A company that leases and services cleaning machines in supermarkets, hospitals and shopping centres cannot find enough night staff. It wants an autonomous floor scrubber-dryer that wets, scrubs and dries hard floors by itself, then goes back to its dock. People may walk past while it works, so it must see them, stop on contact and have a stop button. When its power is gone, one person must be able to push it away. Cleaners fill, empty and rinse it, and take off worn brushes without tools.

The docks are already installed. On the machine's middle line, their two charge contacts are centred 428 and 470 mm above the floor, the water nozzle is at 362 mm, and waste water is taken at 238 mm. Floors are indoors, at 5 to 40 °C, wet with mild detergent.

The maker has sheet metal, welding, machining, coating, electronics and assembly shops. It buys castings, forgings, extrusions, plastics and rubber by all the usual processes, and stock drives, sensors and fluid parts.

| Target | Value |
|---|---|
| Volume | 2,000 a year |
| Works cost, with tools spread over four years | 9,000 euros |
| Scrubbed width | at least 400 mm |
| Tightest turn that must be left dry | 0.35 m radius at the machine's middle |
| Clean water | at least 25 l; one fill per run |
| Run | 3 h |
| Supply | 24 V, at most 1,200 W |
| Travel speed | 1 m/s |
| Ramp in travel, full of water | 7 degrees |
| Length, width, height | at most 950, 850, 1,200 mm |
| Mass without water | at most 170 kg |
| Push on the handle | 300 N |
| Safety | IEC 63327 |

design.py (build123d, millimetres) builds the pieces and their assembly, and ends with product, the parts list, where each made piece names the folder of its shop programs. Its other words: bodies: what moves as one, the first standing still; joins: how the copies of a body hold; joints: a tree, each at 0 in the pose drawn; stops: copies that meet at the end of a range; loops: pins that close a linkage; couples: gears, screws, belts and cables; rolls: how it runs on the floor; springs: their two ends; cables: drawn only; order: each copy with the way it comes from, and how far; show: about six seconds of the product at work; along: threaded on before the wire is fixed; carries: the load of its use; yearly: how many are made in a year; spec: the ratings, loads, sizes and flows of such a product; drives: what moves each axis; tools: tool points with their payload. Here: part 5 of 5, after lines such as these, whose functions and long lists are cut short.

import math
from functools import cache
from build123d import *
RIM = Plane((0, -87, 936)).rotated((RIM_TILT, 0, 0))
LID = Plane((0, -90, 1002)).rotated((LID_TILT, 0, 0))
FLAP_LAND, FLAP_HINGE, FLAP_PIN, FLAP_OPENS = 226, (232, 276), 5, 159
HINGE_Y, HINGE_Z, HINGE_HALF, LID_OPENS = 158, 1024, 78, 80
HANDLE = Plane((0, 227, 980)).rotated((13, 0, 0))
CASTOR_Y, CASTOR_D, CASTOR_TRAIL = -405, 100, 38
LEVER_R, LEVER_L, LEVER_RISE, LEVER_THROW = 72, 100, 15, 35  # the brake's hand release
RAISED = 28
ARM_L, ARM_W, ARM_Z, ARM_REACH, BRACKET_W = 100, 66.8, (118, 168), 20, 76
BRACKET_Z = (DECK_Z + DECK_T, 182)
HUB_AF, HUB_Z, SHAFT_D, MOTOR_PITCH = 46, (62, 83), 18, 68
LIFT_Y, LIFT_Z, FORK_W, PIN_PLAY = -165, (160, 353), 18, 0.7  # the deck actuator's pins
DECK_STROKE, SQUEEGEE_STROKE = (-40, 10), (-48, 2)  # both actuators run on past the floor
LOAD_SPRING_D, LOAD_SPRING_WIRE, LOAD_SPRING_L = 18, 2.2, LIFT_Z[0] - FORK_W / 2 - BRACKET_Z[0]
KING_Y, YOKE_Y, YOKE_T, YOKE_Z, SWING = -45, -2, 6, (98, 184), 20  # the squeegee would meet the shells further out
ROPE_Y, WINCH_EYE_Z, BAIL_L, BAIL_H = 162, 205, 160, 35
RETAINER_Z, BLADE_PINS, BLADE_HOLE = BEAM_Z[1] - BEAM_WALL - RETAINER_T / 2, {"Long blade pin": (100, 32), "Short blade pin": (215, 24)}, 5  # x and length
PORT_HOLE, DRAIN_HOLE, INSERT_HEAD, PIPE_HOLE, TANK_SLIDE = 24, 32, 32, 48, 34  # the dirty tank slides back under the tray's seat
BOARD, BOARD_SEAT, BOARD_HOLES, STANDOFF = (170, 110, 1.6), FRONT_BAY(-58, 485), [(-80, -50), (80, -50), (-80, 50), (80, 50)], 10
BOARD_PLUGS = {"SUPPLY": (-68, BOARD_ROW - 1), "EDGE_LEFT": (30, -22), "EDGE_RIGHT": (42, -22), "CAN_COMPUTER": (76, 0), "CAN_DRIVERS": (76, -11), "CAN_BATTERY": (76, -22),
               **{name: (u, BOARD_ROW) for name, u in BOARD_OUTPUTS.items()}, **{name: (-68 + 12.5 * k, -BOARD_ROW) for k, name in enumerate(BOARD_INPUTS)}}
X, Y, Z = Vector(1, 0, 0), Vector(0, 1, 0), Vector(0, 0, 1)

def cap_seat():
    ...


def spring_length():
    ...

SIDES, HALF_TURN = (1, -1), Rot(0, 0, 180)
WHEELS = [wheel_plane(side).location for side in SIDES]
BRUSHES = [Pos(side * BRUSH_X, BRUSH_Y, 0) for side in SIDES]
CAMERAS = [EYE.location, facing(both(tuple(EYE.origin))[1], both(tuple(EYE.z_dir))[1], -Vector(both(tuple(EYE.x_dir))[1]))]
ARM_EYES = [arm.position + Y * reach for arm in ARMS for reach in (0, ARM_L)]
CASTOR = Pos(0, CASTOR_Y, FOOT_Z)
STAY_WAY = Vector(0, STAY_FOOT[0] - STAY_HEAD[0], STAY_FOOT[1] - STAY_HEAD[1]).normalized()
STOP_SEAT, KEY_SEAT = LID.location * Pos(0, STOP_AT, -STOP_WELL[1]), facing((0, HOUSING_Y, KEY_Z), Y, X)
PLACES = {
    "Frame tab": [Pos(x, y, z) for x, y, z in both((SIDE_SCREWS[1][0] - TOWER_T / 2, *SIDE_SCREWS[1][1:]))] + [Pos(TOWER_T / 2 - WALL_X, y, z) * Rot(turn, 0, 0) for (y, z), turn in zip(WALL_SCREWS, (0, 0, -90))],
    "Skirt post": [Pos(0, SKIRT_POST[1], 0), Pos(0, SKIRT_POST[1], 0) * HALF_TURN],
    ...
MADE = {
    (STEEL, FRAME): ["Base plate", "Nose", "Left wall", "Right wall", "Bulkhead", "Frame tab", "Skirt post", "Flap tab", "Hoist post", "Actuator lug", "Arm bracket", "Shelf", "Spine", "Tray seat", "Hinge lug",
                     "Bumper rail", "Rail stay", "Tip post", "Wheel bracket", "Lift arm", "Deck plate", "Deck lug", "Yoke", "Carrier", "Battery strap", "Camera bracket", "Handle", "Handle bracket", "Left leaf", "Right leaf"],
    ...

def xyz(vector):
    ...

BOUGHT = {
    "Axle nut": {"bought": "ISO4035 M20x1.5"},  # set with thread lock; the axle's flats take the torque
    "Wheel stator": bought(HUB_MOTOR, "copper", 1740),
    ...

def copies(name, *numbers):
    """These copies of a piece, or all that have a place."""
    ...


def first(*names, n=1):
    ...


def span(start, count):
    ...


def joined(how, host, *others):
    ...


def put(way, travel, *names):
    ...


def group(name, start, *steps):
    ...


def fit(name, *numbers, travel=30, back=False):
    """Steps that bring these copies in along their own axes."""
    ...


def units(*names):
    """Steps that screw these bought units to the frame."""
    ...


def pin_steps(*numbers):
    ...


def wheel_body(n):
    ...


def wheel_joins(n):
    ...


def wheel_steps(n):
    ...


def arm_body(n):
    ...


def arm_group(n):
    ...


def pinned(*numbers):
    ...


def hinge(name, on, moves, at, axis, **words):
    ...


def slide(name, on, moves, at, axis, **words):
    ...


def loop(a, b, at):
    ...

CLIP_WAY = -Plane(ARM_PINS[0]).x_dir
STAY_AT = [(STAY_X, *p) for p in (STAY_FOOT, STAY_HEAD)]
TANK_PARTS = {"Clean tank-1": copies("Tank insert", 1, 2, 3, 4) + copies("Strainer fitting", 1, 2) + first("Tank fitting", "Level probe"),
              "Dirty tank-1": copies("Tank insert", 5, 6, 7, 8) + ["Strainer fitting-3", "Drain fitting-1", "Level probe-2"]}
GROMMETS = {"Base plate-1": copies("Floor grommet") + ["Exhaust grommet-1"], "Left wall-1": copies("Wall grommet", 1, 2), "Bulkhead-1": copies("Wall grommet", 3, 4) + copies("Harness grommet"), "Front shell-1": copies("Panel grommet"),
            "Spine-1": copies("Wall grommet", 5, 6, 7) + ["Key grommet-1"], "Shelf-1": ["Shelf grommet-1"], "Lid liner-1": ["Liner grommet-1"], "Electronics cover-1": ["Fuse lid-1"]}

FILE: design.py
BODIES = {
    "frame": ["Base plate-1"],
    "left wheel": wheel_body(1),
    "right wheel": wheel_body(2),
    "left brake lever": ["Brake lever-1"],
    "right brake lever": ["Brake lever-2"],
    "left tip roller": ["Tip roller-1"],
    "right tip roller": ["Tip roller-2"],
    "rear flap": ["Rear flap-1"],
    "castor fork": ["Castor fork-1"],
    "castor wheel": ["Castor wheel-1"],
    "deck actuator": ["Deck actuator-1"],
    "deck actuator rod": ["Deck actuator rod-1"],
    "lower deck arm": arm_body(1),
    "upper deck arm": arm_body(2),
    "deck": first("Deck plate", "Deck lug", "Load spring", "Spring guide", "Splash guard", "Fork pin", "Left nozzle", "Right nozzle") + ["Arm bracket-2", "Pin clip-9"] + pinned(2, 4) + copies("Brush motor", 1, 2) + copies("Guard screw, nylon patch") + copies("Brush motor screw, thread lock"),
    "left brush": first("Brush shaft", "Thrust plate", "Brush hub", "Hub washer", "Hub screw, thread lock", "Brush"),
    "right brush": first("Brush shaft", "Thrust plate", "Brush hub", "Hub washer", "Hub screw, thread lock", "Brush", n=2),
    "yoke": ["Yoke-1", "Arm bracket-3"] + copies("Yoke bush") + copies("Spring post", 1, 2) + pinned(5, 7),
    "lower squeegee arm": arm_body(3),
    "upper squeegee arm": arm_body(4),
    "squeegee": first("Carrier", "Bail", "Squeegee beam", "Front blade", "Rear blade", "Left end cap", "Right end cap", "Suction elbow") + ["Arm bracket-4"] + pinned(6, 8)
                + [c for name in ("Retainer", *BLADE_PINS, "Squeegee knob", "Wing screw", "Trim fork", "Trim nut", "Trim knob", "Bail screw, thread lock", "Elbow screw", "End cap screw") for c in copies(name)],
    "left trim wheel": ["Trim wheel-1"],
    "right trim wheel": ["Trim wheel-2"],
    "squeegee actuator rod": ["Squeegee actuator rod-1"],
    "lid": first("Lid", "Lid grip", "Oval window", "Screen", "Screen gasket", "Lid liner", "Liner grommet", "Left leaf", "Right leaf", "Head pin", "Head spacer", "Stop button", "Stop collar", "Switch nut")
           + copies("Screen screw") + copies("Liner screw") + copies("Leaf screw"),
    "gas spring rod": ["Gas spring rod-1"],
    "gas spring": ["Gas spring-1"],
    "stop button": ["Stop button head-1"],
    "key": ["Key-1"],
}

JOINS = [
    *joined("weld", "Base plate-1", *first("Nose", "Left wall", "Bulkhead", "Hoist post", "King pin", "Swing stop"), *copies("Frame tab", 1, 2, 3, 4), *copies("Skirt post"), *copies("Flap tab"), *copies("Tip post")),
    *joined("weld", "Nose-1", *copies("Rail stay")), *[j for n in (1, 2) for j in joined("weld", f"Bumper rail-{n}", *copies("Rail stay", 2 * n - 1, 2 * n))],
    *[[f"Flap pin-{n}", f"Flap tab-{n}", "press"] for n in (1, 2)],
    *joined("weld", "Bulkhead-1", "Left wall-1", "Actuator lug-1", "Frame tab-5"),
    *joined("weld", "Spine-1", "Shelf-1", "Tray seat-1", *copies("Hinge lug")),
    *[[f"Lid stop-{n}", f"Hinge lug-{n}", "weld"] for n in (1, 2)],
    *[[f"Arm bracket-{k + 1}", host, "weld"] for k, host in enumerate(first("Nose", "Deck plate", "Yoke", "Carrier"))],
    *joined("weld", "Deck lug-1", "Deck plate-1", "Arm bracket-2"),
    *joined("weld", "Handle-1", "Handle bracket-1"),
    *wheel_joins(1), *wheel_joins(2),
    *[j for n in span(1, 4) for j in joined("press", *arm_body(n))],
    *[[f"{name}-{n}", f"Retainer-{n}", "press"] for name in BLADE_PINS for n in (1, 2)],
    *joined("press", "Yoke-1", *copies("Yoke bush")),
    *[[f"Brush-{n}", f"Brush hub-{n}", "snap"] for n in (1, 2)],
    *[j for tank_name, parts in TANK_PARTS.items() for j in joined("weld", tank_name, *parts)],  # spin welds
    *[[f"{a}-{n}", f"{b}-{n}", how] for a, b, how in (("Standpipe", "Pipe grommet", "press"), ("Tank gasket", "Tank lid", "glue")) for n in (1, 2)],
    *joined("press", "Dirty tank-1", *copies("Pipe grommet")),
    ["Tank gasket-1", "Clean tank-1", "rests"], ["Tank gasket-2", "Dirty tank-1", "rests"],  # the tank lids lift off
    ["Float valve-1", "Standpipe-1", "glue"], ["Inlet bend-1", "Standpipe-2", "glue"], ["Muffler-1", "Vacuum motor-1", "press"], ["Inlet gasket-1", "Vacuum motor-1", "glue"],
    *joined("snap", "Left rear shell-1", "Blanking cap-1", *copies("Hose clip")),
    *joined("clamp", "Drain hose-1", *copies("Hose clip")), ["Drain hose-1", "Hose union-1", "press"],
    *joined("press", "Front panel-1", *copies("Panel grommet")), ["Brow-1", "Front shell-1", "glue"], ["Edge switch-1", "Left skirt-1", "glue"], ["Edge switch-2", "Right skirt-1", "glue"],
    *joined("press", "Handle-1", *copies("Tube plug")), *[j for wall, grommets in GROMMETS.items() for j in joined("press", wall, *grommets)],
    *joined("glue", "Left skirt-1", *copies("Skirt magnet", 1, 2, 3)), *joined("glue", "Right skirt-1", *copies("Skirt magnet", 4, 5, 6)), *joined("magnet", "Base plate-1", *copies("Skirt magnet")),
    ["Front bumper-1", "Base cover-1", "glue"], ["Left bumper-1", "Left skirt-1", "glue"], ["Right bumper-1", "Right skirt-1", "glue"],
    ["Colour camera-1", "Front shell-1", "glue"], ["Filler flap-1", "Shoulder-1", "glue"], ["Battery pad-1", "Battery strap-1", "glue"],
    *joined("glue", "Rim tray-1", "Light strip-1", "Tray drain-1", *copies("Neck seal")), ["Light ring-1", "Light strip-1", "glue"],
    *joined("glue", "Lid-1", *first("Lid grip", "Oval window", "Stop collar", "Screen gasket")),
]

JOINTS = [
    hinge("left wheel", "frame", "left wheel", WHEELS[0].position, X),
    hinge("right wheel", "frame", "right wheel", WHEELS[1].position, X),
    *[hinge(name, "frame", name, PLACES["Brake lever"][n - 1].position, X, range=[0, LEVER_THROW], holds_by=first("Brake coil", "Brake lever", n=n)) for n, name in ((1, "left brake lever"), (2, "right brake lever"))],
    *[hinge(name, "frame", name, place.position, X) for name, place in zip(("left tip roller", "right tip roller"), PLACES["Tip roller"])],
    hinge("rear flap", "frame", "rear flap", (0, *FLAP_HINGE), X, range=[0, FLAP_OPENS], holds_by="hand"),
    hinge("castor swivel", "frame", "castor fork", CASTOR.position, Z, holds_by="load"),  # it trails
    hinge("castor wheel", "castor fork", "castor wheel", (0, CASTOR_Y + CASTOR_TRAIL, CASTOR_D / 2), X),
    hinge("deck actuator pin", "frame", "deck actuator", (0, LIFT_Y, LIFT_Z[1]), X),
    slide("deck lift", "deck actuator", "deck actuator rod", (0, LIFT_Y, LIFT_Z[0]), Z, range=list(DECK_STROKE)),
    hinge("lower deck arm", "frame", "lower deck arm", ARM_EYES[0], X),
    hinge("upper deck arm", "frame", "upper deck arm", ARM_EYES[2], X),
    hinge("deck pin", "upper deck arm", "deck", ARM_EYES[3], X),
    hinge("left brush", "deck", "left brush", BRUSHES[0].position + Z * HUB_Z[1], Z),
    hinge("right brush", "deck", "right brush", BRUSHES[1].position + Z * HUB_Z[1], Z),
    hinge("squeegee swing", "frame", "yoke", (0, KING_Y, YOKE_Z[1]), Z, range=[-SWING, SWING]),
    slide("squeegee lift", "frame", "squeegee actuator rod", (0, ROPE_Y, WINCH_EYE_Z), Z, range=list(SQUEEGEE_STROKE)),
    hinge("upper squeegee arm", "yoke", "upper squeegee arm", ARM_EYES[6], X),
    hinge("lower squeegee arm", "yoke", "lower squeegee arm", ARM_EYES[4], X),
    hinge("squeegee pin", "upper squeegee arm", "squeegee", ARM_EYES[7], X),
    *[hinge(name, "squeegee", name, place.position, X) for name, place in zip(("left trim wheel", "right trim wheel"), PLACES["Trim wheel"])],
    hinge("lid", "frame", "lid", (0, HINGE_Y, HINGE_Z), -X, range=[0, LID_OPENS], holds_by=["Gas spring-1", "Gas spring rod-1"]),
    hinge("gas spring foot", "frame", "gas spring rod", STAY_AT[0], X),
    slide("gas spring", "gas spring rod", "gas spring", STAY_AT[1], -STAY_WAY),
    slide("stop button", "lid", "stop button", STOP_SEAT.position, -LID.z_dir, range=[0, 5], holds_by=["Stop button-1", "Stop button head-1"]),
    hinge("key", "frame", "key", KEY_SEAT.position, -Y, range=[0, 90], holds_by=["Key switch-1", "Key-1"]),
]

ORDER = [
    {"put": ["Base plate-1"]},
    put(-Z, 70, "Nose-1"), put(Y, 40, "Arm bracket-1"), put(-Z, 30, "King pin-1", "Swing stop-1", *copies("Skirt post"), *copies("Tip post"), *copies("Rail stay")), put(-Z, 30, *copies("Bumper rail")),
    put(Z, 30, "Bulkhead-1", *copies("Flap tab"), "Hoist post-1", *copies("Frame tab", 1, 2, 3, 4)), put(Z, 30, "Left wall-1"), put(Y, 30, "Actuator lug-1", "Frame tab-5"),
    *fit("Floor grommet", travel=15), *fit("Exhaust grommet", travel=15), *fit("Wall grommet", 1, 2, 3, 4, travel=10), *fit("Harness grommet", travel=10), *fit("Battery stop"),
    *wheel_steps(1), *wheel_steps(2), *fit("Wheel bracket screw, thread lock"),
    *fit("Tip roller"), put(X, 30, "Roller pin-1"), put(-X, 30, "Roller pin-2"),
    put(X, 40, "Charge socket-1"), *units("Charge socket")[1:], *units("Dock relay"), {"put": ["Hose union-1"], "path": [[10, 0, 0], [0, 0, 40], [130, 0, 0]]}, *units("Hose union")[1:],
    *units("Drain spout", "Drain valve"), put(Y, 30, "Rear flap-1"), *fit("Flap pin", travel=12),
    group("vacuum", "Vacuum motor-1", fit("Rubber mount", back=True), put(X, 30, "Muffler-1"), put(Z, 10, "Inlet gasket-1")), put(Z, 200, "@vacuum"), *fit("Mount screw, thread lock"),
    *[arm_group(n) for n in span(1, 4)],
    group("brush deck", "Deck plate-1", put(Z, 30, "Arm bracket-2"), put(Z, 30, "Deck lug-1"), put(X, 20, "Load spring-1"), put(-Z, 30, "Spring guide-1"), put(-Z, 30, "Splash guard-1"), fit("Guard screw, nylon patch"), put(Z, 15, "Left nozzle-1", "Right nozzle-1"), put(-Y, 40, "@arm 1", "@arm 2"), pin_steps(2, 4),
          put(Z, 40, "Deck actuator-1", "Deck actuator rod-1"), put(X, 26, "Fork pin-1"), put(CLIP_WAY, 14, "Pin clip-9"),
          put(Z, 45, *first("Brush motor", "Brush shaft")), put(Z, 45, *first("Brush motor", "Brush shaft", n=2)), fit("Brush motor screw, thread lock", travel=16),
          put(-Z, 30, *copies("Thrust plate", 1, 2)), put(-Z, 30, *copies("Brush hub", 1, 2)), put(-Z, 10, *copies("Hub washer")), fit("Hub screw, thread lock")),
    group("drag link", "Yoke-1", put(Y, 30, "Arm bracket-3"), fit("Yoke bush", travel=20), fit("Spring post", 1, 2), put(Y, 40, "@arm 3", "@arm 4"), pin_steps(5, 7)),
    put(-Z, 100, "@drag link"), put(-Z, 10, "King pin washer-1"), *fit("King pin screw, thread lock"), *fit("Spring post", 3, 4), put(-Z, 30, *copies("Centring spring")),
    put(-Z, 330, "@brush deck"), *pin_steps(1, 3), put(X, 26, "Fork pin-2"), put(CLIP_WAY, 14, "Pin clip-10"), put(-Z, 60, *copies("Brush", 1, 2)),
    group("carrier", "Carrier-1", put(Z, 30, "Arm bracket-4"), put(Z, 12, "Bail-1"), fit("Bail screw, thread lock"), put(-Z, 45, *first("Trim fork", "Trim wheel")), put(-Z, 45, *first("Trim fork", "Trim wheel", n=2)), fit("Trim nut", travel=35), fit("Trim knob")),
    put(Y, 60, "@carrier"), *pin_steps(6, 8),
    *[group(f"retainer {n}", f"Retainer-{n}", put(Y, 36, *first(*BLADE_PINS, n=n))) for n in (1, 2)],
    group("blades", "Front blade-1", put(Y, 20, "@retainer 1", "@retainer 2"), put(Y, 20, "Rear blade-1")),
    group("squeegee", "Squeegee beam-1", put(-Z, 45, "@blades"), fit("Wing screw"), put(Z, 50, "Left end cap-1", "Right end cap-1"), fit("End cap screw"), put(Z, 20, "Suction elbow-1"), fit("Elbow screw", travel=17)),
    put(Y, 80, "@squeegee"), *fit("Squeegee knob"),
    put(Z, 30, "Squeegee actuator-1", "Squeegee actuator rod-1"), *fit("Hoist screw, thread lock"),
    *units("RFID reader", "Drop sensor", "Wheel driver", "Brush and vacuum driver", "Converter", "Contactor", "Fuse block", "Computer", "Router", "Bumper switch", "Trip switch", "Pump", "Feed valve"),
    *fit("Board standoff"), put(-Y, 20, "Control board-1"), *fit("Board screw"), put(-Y, 85, "Electronics cover-1"), *fit("Box screw"), put(-Y, 10, "Fuse lid-1"),
    group("strap", "Battery strap-1", put(-Z, 20, "Battery pad-1")), group("battery", "Battery-1", put(Z, 200, "@strap")), {"put": ["@battery"], "path": [[-9, 0, 0], [0, 0, 5], [-480, 0, 0]]}, *fit("Strap screw"),
    {"put": ["Right wall-1"], "path": [[-8, 0, 0], [0, 6, 0], [-140, 0, 0]]}, *fit("Wall screw, thread lock"), *units("Speaker"),
    group("base cover", "Base cover-1", put(-Y, 20, "Front bumper-1"),
          *[[group(f"camera {n}", f"Camera bracket-{n}", put(Plane(CAMERAS[n - 1]).z_dir, 20, f"Depth camera-{n}"), fit("Camera screw", 2 * n - 1, 2 * n)), put(-Z, 90, f"@camera {n}")] for n in (1, 2)], fit("Camera bracket screw")),
    put(-Y, 200, "@base cover"), *fit("Base cover screw"), put(Z, 120, "Lidar-1"), *fit("Lidar screw", travel=14),
    put(-Z, 130, "Castor plate-1", "Castor fork-1", "Castor wheel-1"), *fit("Castor screw, thread lock", travel=14),
    group("clean tank", "Clean tank-1", put(-Z, 400, *TANK_PARTS["Clean tank-1"])),
    group("dirty tank", "Dirty tank-1", put(-Z, 400, *TANK_PARTS["Dirty tank-1"]), put(-Z, 20, *copies("Pipe grommet"))),
    group("dock", "Dock insulator-1", fit("Dock bar"), fit("Bar sleeve", back=True), fit("Lug washer"), fit("Bar lug"), fit("Bar washer"), fit("Bar screw"), fit("Lug screw")),
    group("tower", "Shelf-1", put(Z, 30, "Spine-1"), put(-Y, 20, "Tray seat-1"), put(-X, 20, "Hinge lug-1"), put(X, 20, "Hinge lug-2"), fit("Lid stop", travel=15),
          fit("Shelf grommet", travel=10), fit("Wall grommet", 5, 6, 7, travel=10), put(-Z, 20, "Water inlet-1"), fit("Inlet screw"),
          put(Y, 20, "@dock"), fit("Insulator screw"), put(Y, 20, "Dock sensor-1", "Rear lamp-1", "Ultrasonic sensor-1"), fit("Dock sensor screw"), fit("Stud nut", travel=12), fit("Shell standoff"),
          {"put": ["@dirty tank"], "path": [[0, -TANK_SLIDE, 0], [0, 0, 650]]}, put(Z, 600, "@clean tank"), fit("Tank screw")),
    {"put": ["@tower"], "path": [[0, 0, 25], [0, 500, 0]]}, *fit("Shelf screw"),
    # the clean tank's tubes are pushed in through the right wall's hand hole; what follows goes in through the tanks' mouths, and the bag and filters come out so for cleaning
    {"put": copies("Standpipe"), "path": [[0, 0, 45], [0, -32, 0], [0, 0, 560]]},
    {"put": ["Float valve-1"], "path": [[0, 0, 17], [0, -32, 0], [-93, 0, 0], [0, 10, 0], [0, 0, 200]]}, {"put": ["Inlet bend-1"], "path": [[0, 0, 17], [0, 0, 14], [98, -21, 0], [0, 0, 160]]},
    put(Z, 540, "Filter-2"), {"put": ["Filter bag-1"], "path": [[0, 0, -14], [0, -28, 0], [88, 0, 0], [0, 6, 0], [0, 0, 360]]},
    {"put": ["Filter-1"], "path": [[0, 0, 14], [0, 15, 0], [0, 0, 480]]}, {"put": ["Mesh filter-1"], "path": [[0, 0, 14], [10, 18, 0], [0, 0, 480]]},
    group("front", "Front shell-1", put(Y, 30, "Colour camera-1"), put(-Y, 90, "Brow-1"), fit("Panel grommet", travel=10)), put(-Y, 360, "@front"), *fit("Front shell screw"), put(-Y, 40, "Front panel-1"),
    put(Y, 30, "Sensor hood-1"), *fit("Hood screw"),
    group("shoulder", "Shoulder-1", put(Y, 20, "Filler flap-1")), put(Y, 300, "@shoulder"), *fit("Shoulder screw"),
    group("left shell", "Left rear shell-1", fit("Hose clip", travel=12), put(cap_seat().z_dir, 12, "Blanking cap-1")),
    put(X, 330, "@left shell"), put(-X, 330, "Right rear shell-1"), *fit("Side screw"), *fit("Back screw"), put(X, 60, "Drain hose-1"),
    *[s for side, way, n in (("Left", X, 1), ("Right", -X, 2))
      for s in (group(f"{side} skirt", f"{side} skirt-1", put(way, 20, f"{side} bumper-1"), fit("Skirt magnet", *span(3 * n - 2, 3)), put(-way, 40, f"Edge switch-{n}")), put(way, 120, f"@{side} skirt"))],
    group("key switch", "Handle housing-1", put(Y, 50, "Key switch-1", "Key-1"), put(-Y, 45, "Switch nut-2")),
    group("handle", "Handle-1", put(-Y, 20, "Handle bracket-1"), fit("Tube plug", travel=14), put(-Z, 90, "@key switch"), fit("Housing screw", travel=60), put(-HANDLE.z_dir, 15, "Throttle-1"), fit("Throttle screw", travel=45)),
    put(Y, 160, "@handle"), *fit("Handle screw, thread lock", travel=14), *fit("Key grommet", travel=15),
    group("rim", "Rim tray-1", put(RIM.z_dir, 15, "Light strip-1"), put(RIM.z_dir, 15, "Light ring-1"), put(-RIM.z_dir, 15, "Tray drain-1", *copies("Neck seal"))),
    put(RIM.z_dir, 110, "@rim"), *fit("Tray washer"), *fit("Tray screw"),
    *[group(f"tank lid {n}", f"Tank lid-{n}", put(-RIM.z_dir, 22, f"Tank gasket-{n}")) for n in (1, 2)], put(RIM.z_dir, 90, "@tank lid 1", "@tank lid 2"),
    group("lid", "Lid-1", put(-LID.y_dir, 60, "Lid grip-1"), put(LID.z_dir, 10, "Oval window-1", "Stop collar-1"), put(LID.z_dir, 70, "Stop button-1", "Stop button head-1"), put(-LID.z_dir, 50, "Switch nut-1"),
          put(-LID.z_dir, 80, "Screen gasket-1"), put(-LID.z_dir, 80, "Screen-1"), fit("Screen screw"), put(-LID.z_dir, 60, "Lid liner-1"), fit("Liner screw"), fit("Liner grommet", travel=10),
          put(-LID.z_dir, 60, "Left leaf-1", "Right leaf-1"), fit("Leaf screw"), put(-X, 10, "Head spacer-1"), put(-X, 20, "Gas spring-1", "Gas spring rod-1"), put(-X, 30, "Head pin-1")),
    put(-X, 10, "Foot spacer-1"), put(LID.z_dir, 110, "@lid"), *fit("Lid pivot", travel=25), {"put": ["Foot pin-1"], "path": [[-30, 0, 0], [0, 20, -2], [0, 50, 0], [0, 0, 80]]},
]


def cable(d, finish, *corners, on=()):
    """Straight runs through these corners, with bends of three diameters; "on" names the bodies of the first corners, the others lie on the frame."""
    bodies, points = [*on, *["frame"] * (len(corners) - len(on))], [Vector(*c) for c in corners]
    ways = [(b - a).normalized() for a, b in zip(points, points[1:])]
    through = [[bodies[0], points[0], ways[0]]]
    for body, p, before, after in zip(bodies[1:], points[1:], ways, ways[1:]):
        reach = 3 * d * math.tan(math.radians(before.get_angle(after)) / 2)
        for q, way in ((p - before * reach, before), (p + after * reach, after)):
            if (q - through[-1][1]).dot(way) > 1:
                through.append([body, q, way])
    through = through[:-1] if (points[-1] - through[-1][1]).dot(ways[-1]) < 1 else through
    return {"d": d, "finish": finish, "through": [[body, xyz(p), xyz(way)] for body, p, way in through + [[bodies[-1], points[-1], ways[-1]]]]}


def to_board(name, rise):
    """The last two corners of a lead that is plugged into the control board."""
    return [BOARD_SEAT.from_local_coords((*BOARD_PLUGS[name], STANDOFF + 2 + w)) for w in (rise, 0)]


# Cables are tied to the frame every 150 mm and beside each grommet, and the suction hose is a stretch hose; ties, hose clamps and the leads' own plugs aren't drawn
# Rails. 24 V: battery (80 A), trip switch 80 A, the fuse block's permanent bus; 16 mm2 leads. The key wakes the battery's output.
#   Charging, 25 A, 6 mm2 leads: the dock relay joins the battery's fused charge port to the socket at rest, and to the bars only while docked, so the bare bars are dead on the cord.
#   24 V drives, 80 A: permanent bus, contactor, switched bus, 16 mm2; from there a MIDI fuse and 10 mm2 to each driver.
#     Wheel driver, 40 A fuse, 2 x 15 A, 30 A peak: both hub motors with Hall sensors and encoders (one hybrid cable each, through the axle); its brake outputs, 0.6 A: both brakes.
#     Brush and vacuum driver, 50 A fuse, 2 x 12 A and 25 A: both brush motors and the vacuum motor, with their Hall sensors.
#   24 V auxiliaries, 10 A blade fuse: control board. Its low-side switches drive rear lamp, light strip, dock relay and contactor;
#     behind its own relay, its bridges (2 A) drive both actuators, and further switches both pumps (1.3 A) and both valves.
#     The coils of that relay and of the contactor run through the stop button, which so cuts all six drives and the water, and drops the brakes.
#     Its inputs, on 5 V and 3.3 V from its own regulators: stop button, key, throttle, the three bumper switches in series, both drop sensors, both level probes, ultrasonic and dock sensors, the actuators' Hall encoders.
#   12 V, 10 A: 10 A blade fuse, converter, computer; from there screen, router, lidar and RFID reader, by USB the three cameras, and both speakers.
#   CAN joins computer, control board, both drivers and the battery.
HOSE, TUBE, PLUS, MINUS, LEAD, DATA = "#1c1d1f plastic", "#9fb8cc plastic", "red plastic", "black plastic", "black rubber", "grey plastic"
CABLES = [
    cable(2, "stainless steel", (0, ROPE_Y, WINCH_EYE_Z - 8), (0, ROPE_Y, BRACKET_Z[0] + BAIL_H), on=["squeegee actuator rod", "squeegee"]),  # squeegee rope
    *[cable(3, LEAD, (side * 233, 0, 70), (side * 243, 0, 70), (side * 243, 0, 90), (side * 246, 0, 106)) for side in SIDES],  # from the axle's bore to the windings
    *[cable(1.5, DATA, (side * 244, side * 2, 92), (side * 244, side * 26, 92), (side * 244, side * 26, 78)) for side in SIDES],  # and on to the encoder
    cable(32, HOSE, (-60, 298, 135), (-129, 298, 135), (-155, 225, 153), (-194, 119, 160), (-170, 74, 238), (-70, 74, 333), (-70, 74, 374), on=["squeegee"] * 2),  # suction hose
    cable(32, HOSE, (181, 116, 283), (181, 116, 165)),  # exhaust, down through the base plate
    cable(31, HOSE, (146, 33, 375), (146, 33, 316)),  # dirty tank to drain valve
    cable(31, HOSE, (215, -7, 258), (215, -67, 258)),  # drain valve to the hand hose's union
    cable(31, HOSE, (146, 81, 258), (146, 194, 238), (45, 194, 238)),  # drain valve to the spout
    cable(8, TUBE, (96, -126, 110), (-96, -126, 110), on=["deck"] * 2),  # nozzle to nozzle
    cable(12, TUBE, (26, -273, 802), (154, -273, 802), (154, -290, 272), (168, -296, 250), (168, -296, 160)),  # the tray's drain, to the floor ahead of the left brush
    cable(8, TUBE, (0, 40, 375), (0, 40, 368), (0, 118, 230), (-24, 118, 230)),  # dirty tank to filter pump
    cable(8, TUBE, (-100, 118, 230), (-129, 118, 230), (-120, 54, 249), (144, 12, 290), (144, -151, 343), (-40, -150, 343), (-40, -154, 371), (-40, -154, 375)),  # filter pump to clean tank
    cable(8, TUBE, (-40, 169, 362), (-80, 169, 362), (-16, 10, 362), (151, 10, 362), (153, -178, 329), (-110, -197, 339), (-110, -197, 375)),  # dock inlet to clean tank
    cable(8, TUBE, (-95, -154, 375), (-95, -154, 338), (18, -168, 381), (150, -179, 381), (150, 16, 381), (187, 16, 350), (187, -36, 350)),  # clean tank to feed valve
    cable(8, TUBE, (187, -96, 350), (187, -102, 350), (203, -218, 372), (203, -218, 342)),  # feed valve to pump
    cable(8, TUBE, (136, -126, 110), (176, -126, 110), (203, -141, 211), (203, -218, 211), (203, -218, 266), on=["deck"] * 2),  # pump to nozzles
    cable(7, PLUS, (-110, 15, 260), (-110, 51, 260), (-110, 59, 257), (-138, 138, 232), (-138, 143, 232)),  # battery plus to trip switch
    cable(7, PLUS, (-118, 143, 232), (-118, 133, 232), (-110, 78, 258), (78, 12, 262), (143, 11, 262), (147, -232, 336), (53, -233, 366), (44, -277, 373), (44, -277, 443)),  # trip switch to fuse block
    cable(7, MINUS, (-70, 15, 260), (-70, 37, 260), (-38, 37, 371), (144, 8, 371), (144, -151, 358), (52, -151, 358), (52, -268, 358), (68, -310, 524), (68, -282, 524)),  # battery minus

    cable(7, PLUS, (68, -277, 443), (68, -277, 421), (91, -308, 411), (91, -308, 388)),  # fuse block to contactor
    cable(7, PLUS, (113, -308, 388), (113, -308, 413), (92, -277, 423), (92, -277, 443)),  # contactor to the switched bus
    cable(6, PLUS, (74, -282, 491), (74, -295, 491), (69, -316, 491), (27, -316, 330), (-33, -316, 330), (-33, -265, 330)),  # 40 A fuse to wheel driver
    cable(6, PLUS, (95, -277, 491), (128, -277, 491), (128, -285, 352), (111, -285, 330), (111, -265, 330)),  # 50 A fuse to brush driver
    cable(6, MINUS, (44, -282, 524), (44, -313, 524), (-46, -313, 330), (-46, -265, 330)),  # minus of the wheel driver
    cable(6, MINUS, (95, -277, 524), (135, -277, 524), (135, -285, 330), (98, -285, 330), (98, -265, 330)),  # minus of the brush driver
    cable(6, LEAD, (116, -190, 296), (116, -190, 356), (48, -190, 350), (48, -285, 353), (85, -285, 330), (85, -265, 330), on=["deck"] * 2),  # left brush motor
    cable(6, LEAD, (-116, -190, 296), (-116, -190, 356), (-43, -182, 351), (-40, -284, 355), (33, -285, 330), (33, -265, 330), on=["deck"] * 2),  # right brush motor
    cable(6, LEAD, (233, 0, 70), (131, 0, 70), (110, 23, 216), (146, 7, 216), (146, -146, 216), (132, -146, 307), (-18, -226, 342), (-27, -287, 369), (-59, -287, 330), (-59, -265, 330)),  # left wheel motor and encoder
    cable(6, LEAD, (-233, 0, 70), (-132, 0, 70), (-106, 16, 178), (-106, 11, 244), (3, 11, 244), (158, 14, 316), (158, -146, 316), (25, -174, 342), (25, -205, 342), (-31, -211, 339), (-31, -282, 366), (-111, -284, 330), (-111, -265, 330)),  # right wheel motor and encoder
    cable(6, LEAD, (31, 74, 250), (9, 74, 250), (9, 42, 250), (143, 5, 279), (143, -183, 347), (40, -183, 350), (40, -288, 351), (72, -288, 330), (72, -265, 330)),  # vacuum motor
    cable(5, PLUS, (239, -119, 217), (192, -119, 217), (192, -35, 217), (222, -35, 210), (222, -52, 210)),  # charging socket, plus, to the dock relay
    cable(5, PLUS, (16, 195, 470), (4, 195, 470), (-7, 145, 455), (0, 145, 419), (31, 139, 407), (33, 125, 382), (134, 84, 366), (208, -21, 223), (208, -52, 223)),  # dock bar, plus, to the dock relay
    cable(5, PLUS, (208, -52, 210), (208, -41, 210), (184, -33, 206), (184, 16, 206), (144, 9, 231), (51, 30, 231), (-5, 30, 260), (-5, 15, 260)),  # dock relay to the charge port
    cable(5, MINUS, (239, -135, 217), (230, -135, 217), (173, -44, 270), (135, 7, 247), (32, 30, 247), (15, 30, 260), (15, 15, 260)),  # charging socket, minus
    cable(5, MINUS, (16, 195, 428), (1, 195, 428), (1, 142, 446), (34, 142, 446), (34, 142, 279), (15, 11, 280), (15, 11, 265)),  # dock bar, minus
    cable(5, LEAD, (-55, -2, 1012), (-55, 35, 1021), (-53, 67, 1024), (-54, 78, 1011), (-63, 88, 1002), (-51, 117, 1005), (-18, 93, 975), (15, 144, 945), (57, 138, 380), (156, 138, 384), (206, -145, 384), (206, -261, 359), (206, -261, 580), (55, -262, 580), (55, -262, 597), on=["lid"] * 6),  # screen
    cable(5, LEAD, (-108, -262, 406), (-108, -262, 428), (29, -282, 428), (29, -274, 518), (40, -262, 564), (40, -262, 597)),  # 12 V to the computer
    cable(5, LEAD, (38, -270, 503), (38, -285, 503), *to_board("SUPPLY", 23)),  # supply of the control board
    cable(4, LEAD, (38, -270, 467), (38, -282, 467), (38, -282, 419), (-88, -262, 419), (-88, -262, 406)),  # supply of the converter
    cable(4, LEAD, (0, 69, 998), (0, 74, 999), (-16, 102, 1011), (-15, 123, 1008), (21, 105, 978), (33, 144, 945), (40, 148, 434), (40, 129, 385), (118, 100, 385), (118, 20, 385), (118, 20, 352), (158, 9, 352), (158, -180, 392), (-13, -180, 392), (-33, -252, 373), (-51, -263, 400), *to_board("STOP", 18), on=["lid"] * 4),  # stop button
    cable(4, LEAD, (20, -195, 310), (36, -195, 310), (32, -270, 391), *to_board("DECK", 18), on=["deck actuator"] * 2),  # deck actuator
    cable(4, LEAD, (19, 162, 330), (57, 162, 330), (76, 162, 392), (138, 4, 392), (138, -148, 392), (44, -148, 374), (44, -250, 358), (24, -275, 487), *to_board("SQUEEGEE", 18)),  # squeegee actuator
    cable(3, LEAD, (184, 0, 121), (121, 0, 121), (108, 16, 203), (143, 3, 226), (140, -160, 312), (-38, -192, 349), (-38, -275, 349), (-72, -275, 330), (-72, -265, 330)),  # left brake
    cable(3, LEAD, (-184, 0, 121), (-112, 0, 121), (-112, 16, 197), (-112, 8, 214), (150, 8, 260), (150, -152, 326), (55, -191, 317), (-45, -199, 359), (-45, -275, 359), (-98, -275, 330), (-98, -265, 330)),  # right brake
    cable(3, LEAD, (3, 186, 945.5), (3, 186, 957.5), (1, 141, 958), (1, 137, 420), (32, 137, 413), (40, 124, 385), (108, 99, 385), (108, 31, 368), (152, 6, 368), (152, -157, 368), (-33, -229, 391), (-33, -229, 371), (-43, -281, 371), *to_board("KEY", 19)),  # key switch
    cable(3, LEAD, (-3, 186, 945.5), (-3, 186, 961.5), (-3, 147, 962), (46, 147, 962), (46, 147, 411), (3, 105, 323), (-25, 22, 260), (-25, 13, 260)),  # key switch to the battery
    cable(3, LEAD, (-107, 222.5, 962.5), (-103, 222.5, 962.5), (-97, 223, 962), (-1, 217, 966), (-1, 136, 966), (9, 136, 442), (42, 135, 414), (45, 127, 408), (38, 128, 389), (97, 101, 389), (116, 15, 383), (157, 15, 383), (157, -154, 392), (-5, -154, 379), (-30, -280, 372), *to_board("THROTTLE", 18)),  # throttle
    cable(1.5, LEAD, (-98, 136.5, 1000.4), (-80, 142.4, 1002.3), (-80, 143, 987), (-58, 143, 987), (29, 143, 505), (57, 132, 392), (164, 132, 377), (164, -237, 377), (45, -237, 377), (48, -259, 376), (-54, -276, 455), *to_board("LIGHT_STRIP", 18)),  # light strip, a flat pair for plus and red
    cable(1.5, LEAD, (-98, 138.6, 1001.1), (-78.2, 145.2, 1003.2), (-83, 150, 993), (-51, 147, 985), (38, 147, 411), (46, 140, 411), (42, 140, 375), (108, 140, 375), (132, 6, 388), (137, 6, 379), (148, -130, 366), (22, -258, 377), (22, -285, 390), (-70, -291, 532), (-70, -262, 532)),  # light strip, a flat pair for green and blue
    cable(3, LEAD, (227, -133, 304), (237, -133, 304), (237, -159, 353), (38, -240, 370), (38, -282, 370), *to_board("FEED_PUMP", 29)),  # feed pump
    cable(3, LEAD, (-62, 33, 254), (-62, 33, 262), (-62, 8, 324), (142, 8, 324), (142, -153, 350), (59, -167, 372), (21, -268, 372), (-17, -280, 518), *to_board("FILTER_PUMP", 18)),  # filter pump
    cable(3, LEAD, (217, -51.5, 350), (217, -42.5, 350), (184, -42, 371), (184, -183, 368), (32, -236, 368), (15, -291, 368), *to_board("FEED_VALVE", 29)),  # feed valve
    cable(3, LEAD, (167, 33, 218), (180, 33, 218), (164, 8, 270), (164, -202, 344), (35, -202, 344), (19, -291, 367), *to_board("DRAIN_VALVE", 29)),  # drain valve
    cable(3, LEAD, (222, -84, 217), (222, -108, 217), (233, -196, 356), (32, -196, 344), (7, -292, 367), *to_board("DOCK_RELAY", 30)),  # dock relay coil
    cable(3, LEAD, (0, 188, 680), (0, 181, 680), (0, 143, 611), (54, 143, 386), (130, 143, 388), (130, 32, 388), (143, -1, 388), (143, -208, 387), (28, -208, 387), (24, -254, 372), (-62, -280, 425), *to_board("LAMP", 18)),  # rear lamp
    cable(3, LEAD, (102, -280, 362), (102, -280, 352), (25, -295, 352), *to_board("CONTACTOR", 33)),  # contactor coil
    cable(3, LEAD, (-60, -197, 387), (-60, -197, 372), (-40, -263, 372), *to_board("CLEAN_LEVEL", 18)),  # clean water level
    cable(3, LEAD, (0, 92, 387), (0, 92, 378), (19, 11, 378), (142, 11, 378), (142, -159, 381), (-1, -159, 381), (-26, -280, 372), *to_board("DIRTY_LEVEL", 18)),  # dirty water level
    cable(3, LEAD, (0, 188, 590), (0, 174, 590), (0, 147, 540), (56, 134, 383), (96, 121, 383), (142, -13, 349), (142, -146, 352), (47, -146, 356), (34, -282, 359), (-16, -282, 403), (-25, -283, 422), *to_board("SONAR", 18)),  # ultrasonic sensor
    cable(3, LEAD, (0, 200, 551), (0, 191, 551), (0, 191, 461), (0, 142, 447), (83, 122, 365), (134, 14, 373), (149, 14, 373), (149, -156, 373), (60, -156, 373), (7, -281, 370), *to_board("DOCK", 24)),  # dock sensor
    cable(3, LEAD, (184, -260, 262), (165, -260, 262), (165, -260, 224), (3, -260, 224), (3, -260, 298), *to_board("BUMPER", 18)),  # switch of the front bumper
    cable(2, LEAD, (20, -177, 310), (32, -177, 310), (21, -263, 364), (-1, -283, 423), *to_board("DECK_HALL", 21), on=["deck actuator"] * 2),  # Hall sensor of the deck actuator
    cable(2, LEAD, (19, 162, 314), (27, 162, 314), (109, 128, 364), (109, 33, 364), (141, 15, 344), (147, -187, 351), (41, -238, 366), (33, -262, 366), (12, -262, 405), *to_board("SQUEEGEE_HALL", 18)),  # Hall sensor of the squeegee actuator
    cable(3, DATA, (28, -262, 597), (28, -262, 563), (31, -280, 522), *to_board("CAN_COMPUTER", 18)),  # CAN to the computer
    cable(3, DATA, (46, -265, 330), (46, -288, 330), *to_board("CAN_DRIVERS", 26)),  # CAN to the brush driver
    cable(3, DATA, (59, -265, 330), (59, -293, 330), (-40, -293, 323), (-85, -293, 330), (-85, -265, 330)),  # CAN on to the wheel driver
    cable(3, DATA, (-38, 13, 260), (-38, 24, 260), (66, 8, 308), (154, 8, 308), (154, -239, 308), (32, -239, 347), (32, -288, 347), *to_board("CAN_BATTERY", 23)),  # CAN to the battery
    cable(5, DATA, (0, -262, 734), (0, -262, 713)),  # router
    cable(5, DATA, (0, -368, 188), (0, -368, 193), (0, -370, 210), (-20, -370, 543), (-20, -275, 564), (-20, -275, 597)),  # lidar
    cable(4, DATA, (157, -420.5, 118.5), (167.9, -415.6, 118.5), (168, -415, 144), (115, -302, 144), (150, -302, 241), (150, -287, 620), (95, -270, 620), (87, -270, 620)),  # left depth camera
    cable(4, DATA, (-157, -420.5, 118.5), (-168.8, -415.2, 118.5), (-169, -415, 143), (-138, -308, 143), (-138, -293, 221), (-150, -270, 221), (-150, -270, 620), (-87, -270, 620)),  # right depth camera
    cable(3, DATA, (0, -352, 750), (0, -280, 750), (30, -280, 750), (30, -280, 713)),  # colour camera
    cable(3, DATA, (-125, -344, 100), (-125, -311, 100), (-125, -301, 208), (-125, -331, 208), (-96, -331, 549), (-96, -270, 640), (-87, -270, 640)),  # RFID reader
    cable(3, LEAD, (262, -6, 308), (250, -6, 308), (204, -253, 346), (141, -270, 640), (87, -270, 640)),  # left speaker
    cable(3, LEAD, (-262, -6, 308), (-254, -6, 308), (-211, -259, 352), (-114, -259, 660), (-95, -270, 660), (-87, -270, 660)),  # right speaker
    cable(3, LEAD, (136.5, -456.5, 53), (106.5, -382.3, 53), (124, -289, 206), (2, -260, 206), *to_board("DROP_LEFT", 18)),  # left drop sensor
    cable(3, LEAD, (-136.5, -456.5, 53), (-133.5, -449.1, 53), (-155, -320, 53), (-117, -292, 216), (-4, -269, 216), (-4, -269, 357), *to_board("DROP_RIGHT", 21)),  # right drop sensor
    cable(3, LEAD, (275, -148, 170), (275, -148, 150), (275, -84, 150), (262, -84, 168), (262, -132, 168), (208, -132, 188), (208, -132, 274), (177, -191, 274), (177, -191, 354), (40, -225, 367), (-3, -275, 358), *to_board("EDGE_LEFT", 20)),  # switch of the left bumper, with a loop of slack
    cable(3, LEAD, (-275, -148, 170), (-275, -148, 150), (-275, -84, 150), (-262, -84, 168), (-262, -187, 168), (-130, -286, 184), (-130, -286, 215), (-7, -265, 215), (-16, -290, 347), *to_board("EDGE_RIGHT", 21)),  # switch of the right bumper, likewise
    cable(4, TUBE, (250, -391.5, 61), (245.5, -388.5, 61), (176, -301, 61), (176, -300, 212), (235, -260, 212), (235, -260, 244), (223, -260, 244)),  # air tube of the front bumper
    cable(4, TUBE, (296.5, -284, 61), (287, -281, 61), (287, -193, 61), (275, -193, 178), (275, -171, 178)),  # air tube of the left bumper
    cable(4, TUBE, (-296.5, -284, 61), (-287, -281, 61), (-287, -193, 61), (-275, -193, 178), (-275, -171, 178)),  # air tube of the right bumper
]

product = {
    "name": "Autonomous floor scrubber robot",
    "yearly": 2000,
    "pieces": {**{name: {"folder": name.lower().replace(" ", "_"), "material": material, "finish": finish} for (material, finish), names in MADE.items() for name in names}, **BOUGHT},
    "bodies": BODIES,
    "joins": JOINS,
    "joints": JOINTS,
    "stops": [*[{"joint": "squeegee swing", "at": side * SWING, "between": ["Yoke-1", "Swing stop-1"]} for side in SIDES],
              {"joint": "lid", "at": 0, "between": ["Lid-1", "Rim tray-1"]}, {"joint": "lid", "at": LID_OPENS, "between": ["Left leaf-1", "Lid stop-1"]},
              {"joint": "rear flap", "at": 0, "between": ["Rear flap-1", "Base plate-1"]}, {"joint": "rear flap", "at": FLAP_OPENS, "between": ["Rear flap-1", "Water inlet-1"]},
              {"joint": "stop button", "at": 5, "between": ["Stop button head-1", "Stop button-1"]}],
    # The deck's pin is listed at the head of its slot; with the brushes on the floor it runs on down the slot, against the load spring
    "loops": [loop("lower deck arm", "deck", ARM_EYES[1]), loop("deck actuator rod", "deck", (0, LIFT_Y, LIFT_Z[0])), loop("lower squeegee arm", "squeegee", ARM_EYES[5]), loop("gas spring", "lid", STAY_AT[1])],
    # The rope only lifts: on the floor it goes slack and the squeegee floats. Its pulley on the bail isn't drawn, and its ratio is a mean
    "couples": [{"follows": "squeegee pin", "drive": "squeegee lift", "ratio": -round(math.degrees(math.asin(RAISED / ARM_L)) / RAISED, 4), "cable": True}],
    "springs": [{"copy": f"Centring spring-{k + 1}", "from": ["yoke", xyz(place.position)], "to": ["frame", xyz((place * Pos(0, 0, spring_length())).position)]} for k, place in enumerate(PLACES["Centring spring"])]
               + [{"copy": "Load spring-1", "from": ["deck", [0, LIFT_Y, BRACKET_Z[0]]], "to": ["deck actuator rod", [0, LIFT_Y, BRACKET_Z[0] + LOAD_SPRING_L]]}],
    # The two actuators have no brake: their screws lock themselves
    "drives": [*[{"joint": f"{side} wheel", "by": first("Wheel stator", "Wheel rotor", n=n), "rated": 10.5, "peak": 25, "speed": 820, "brake": True} for n, side in ((1, "left"), (2, "right"))],
               *[{"joint": f"{side} brush", "by": first("Brush motor", "Brush shaft", n=n), "rated": 5.3, "peak": 10, "speed": 1620} for n, side in ((1, "left"), (2, "right"))],
               {"joint": "deck lift", "by": first("Deck actuator", "Deck actuator rod"), "rated": 750, "peak": 900, "speed": 10, "brake": True},
               {"joint": "squeegee lift", "by": first("Squeegee actuator", "Squeegee actuator rod"), "rated": 300, "peak": 360, "speed": 10, "brake": True}],
    "tools": [{"on": "Shelf-1", "at": [0, -60, 600], "payload_kg": 54}],  # both tanks full
    "rolls": {"along": [0, -1, 0], "wheels": [["left wheel", "Tyre-1"], ["right wheel", "Tyre-2"], ["castor wheel", "Castor wheel-1"]]},
    "carries": [{"on": ["Clean tank-1"], "newtons": 300}, {"on": ["Dirty tank-1"], "newtons": 240}],
    "cables": CABLES,
    "order": ORDER,
    "show": [{"light": True, "seconds": 0.4}, {"move": {"deck lift": -RAISED, "squeegee lift": -RAISED}, "seconds": 1},
             {"move": {"roll": 500, "left brush": 1440, "right brush": -1440, "squeegee swing": 12}, "seconds": 1.5, "steady": True},
             {"move": {"roll": 900, "left brush": 2880, "right brush": -2880, "squeegee swing": 0}, "seconds": 1.2, "steady": True},
             {"move": {"deck lift": 0, "squeegee lift": 0}, "seconds": 0.9}, {"move": {"lid": LID_OPENS}, "seconds": 1.2}],
    "spec": {"size": [None, None, 1060], "grams": 150000, "volts": 24, "watts": 1200, "run_hours": 3,
             "loads": [{"on": "Handle-1", "newtons": 300, "way": [0, -1, 0], "at": xyz(HANDLE.origin)}, {"in": "Dirty tank-1", "bar": 0.18}]},
}
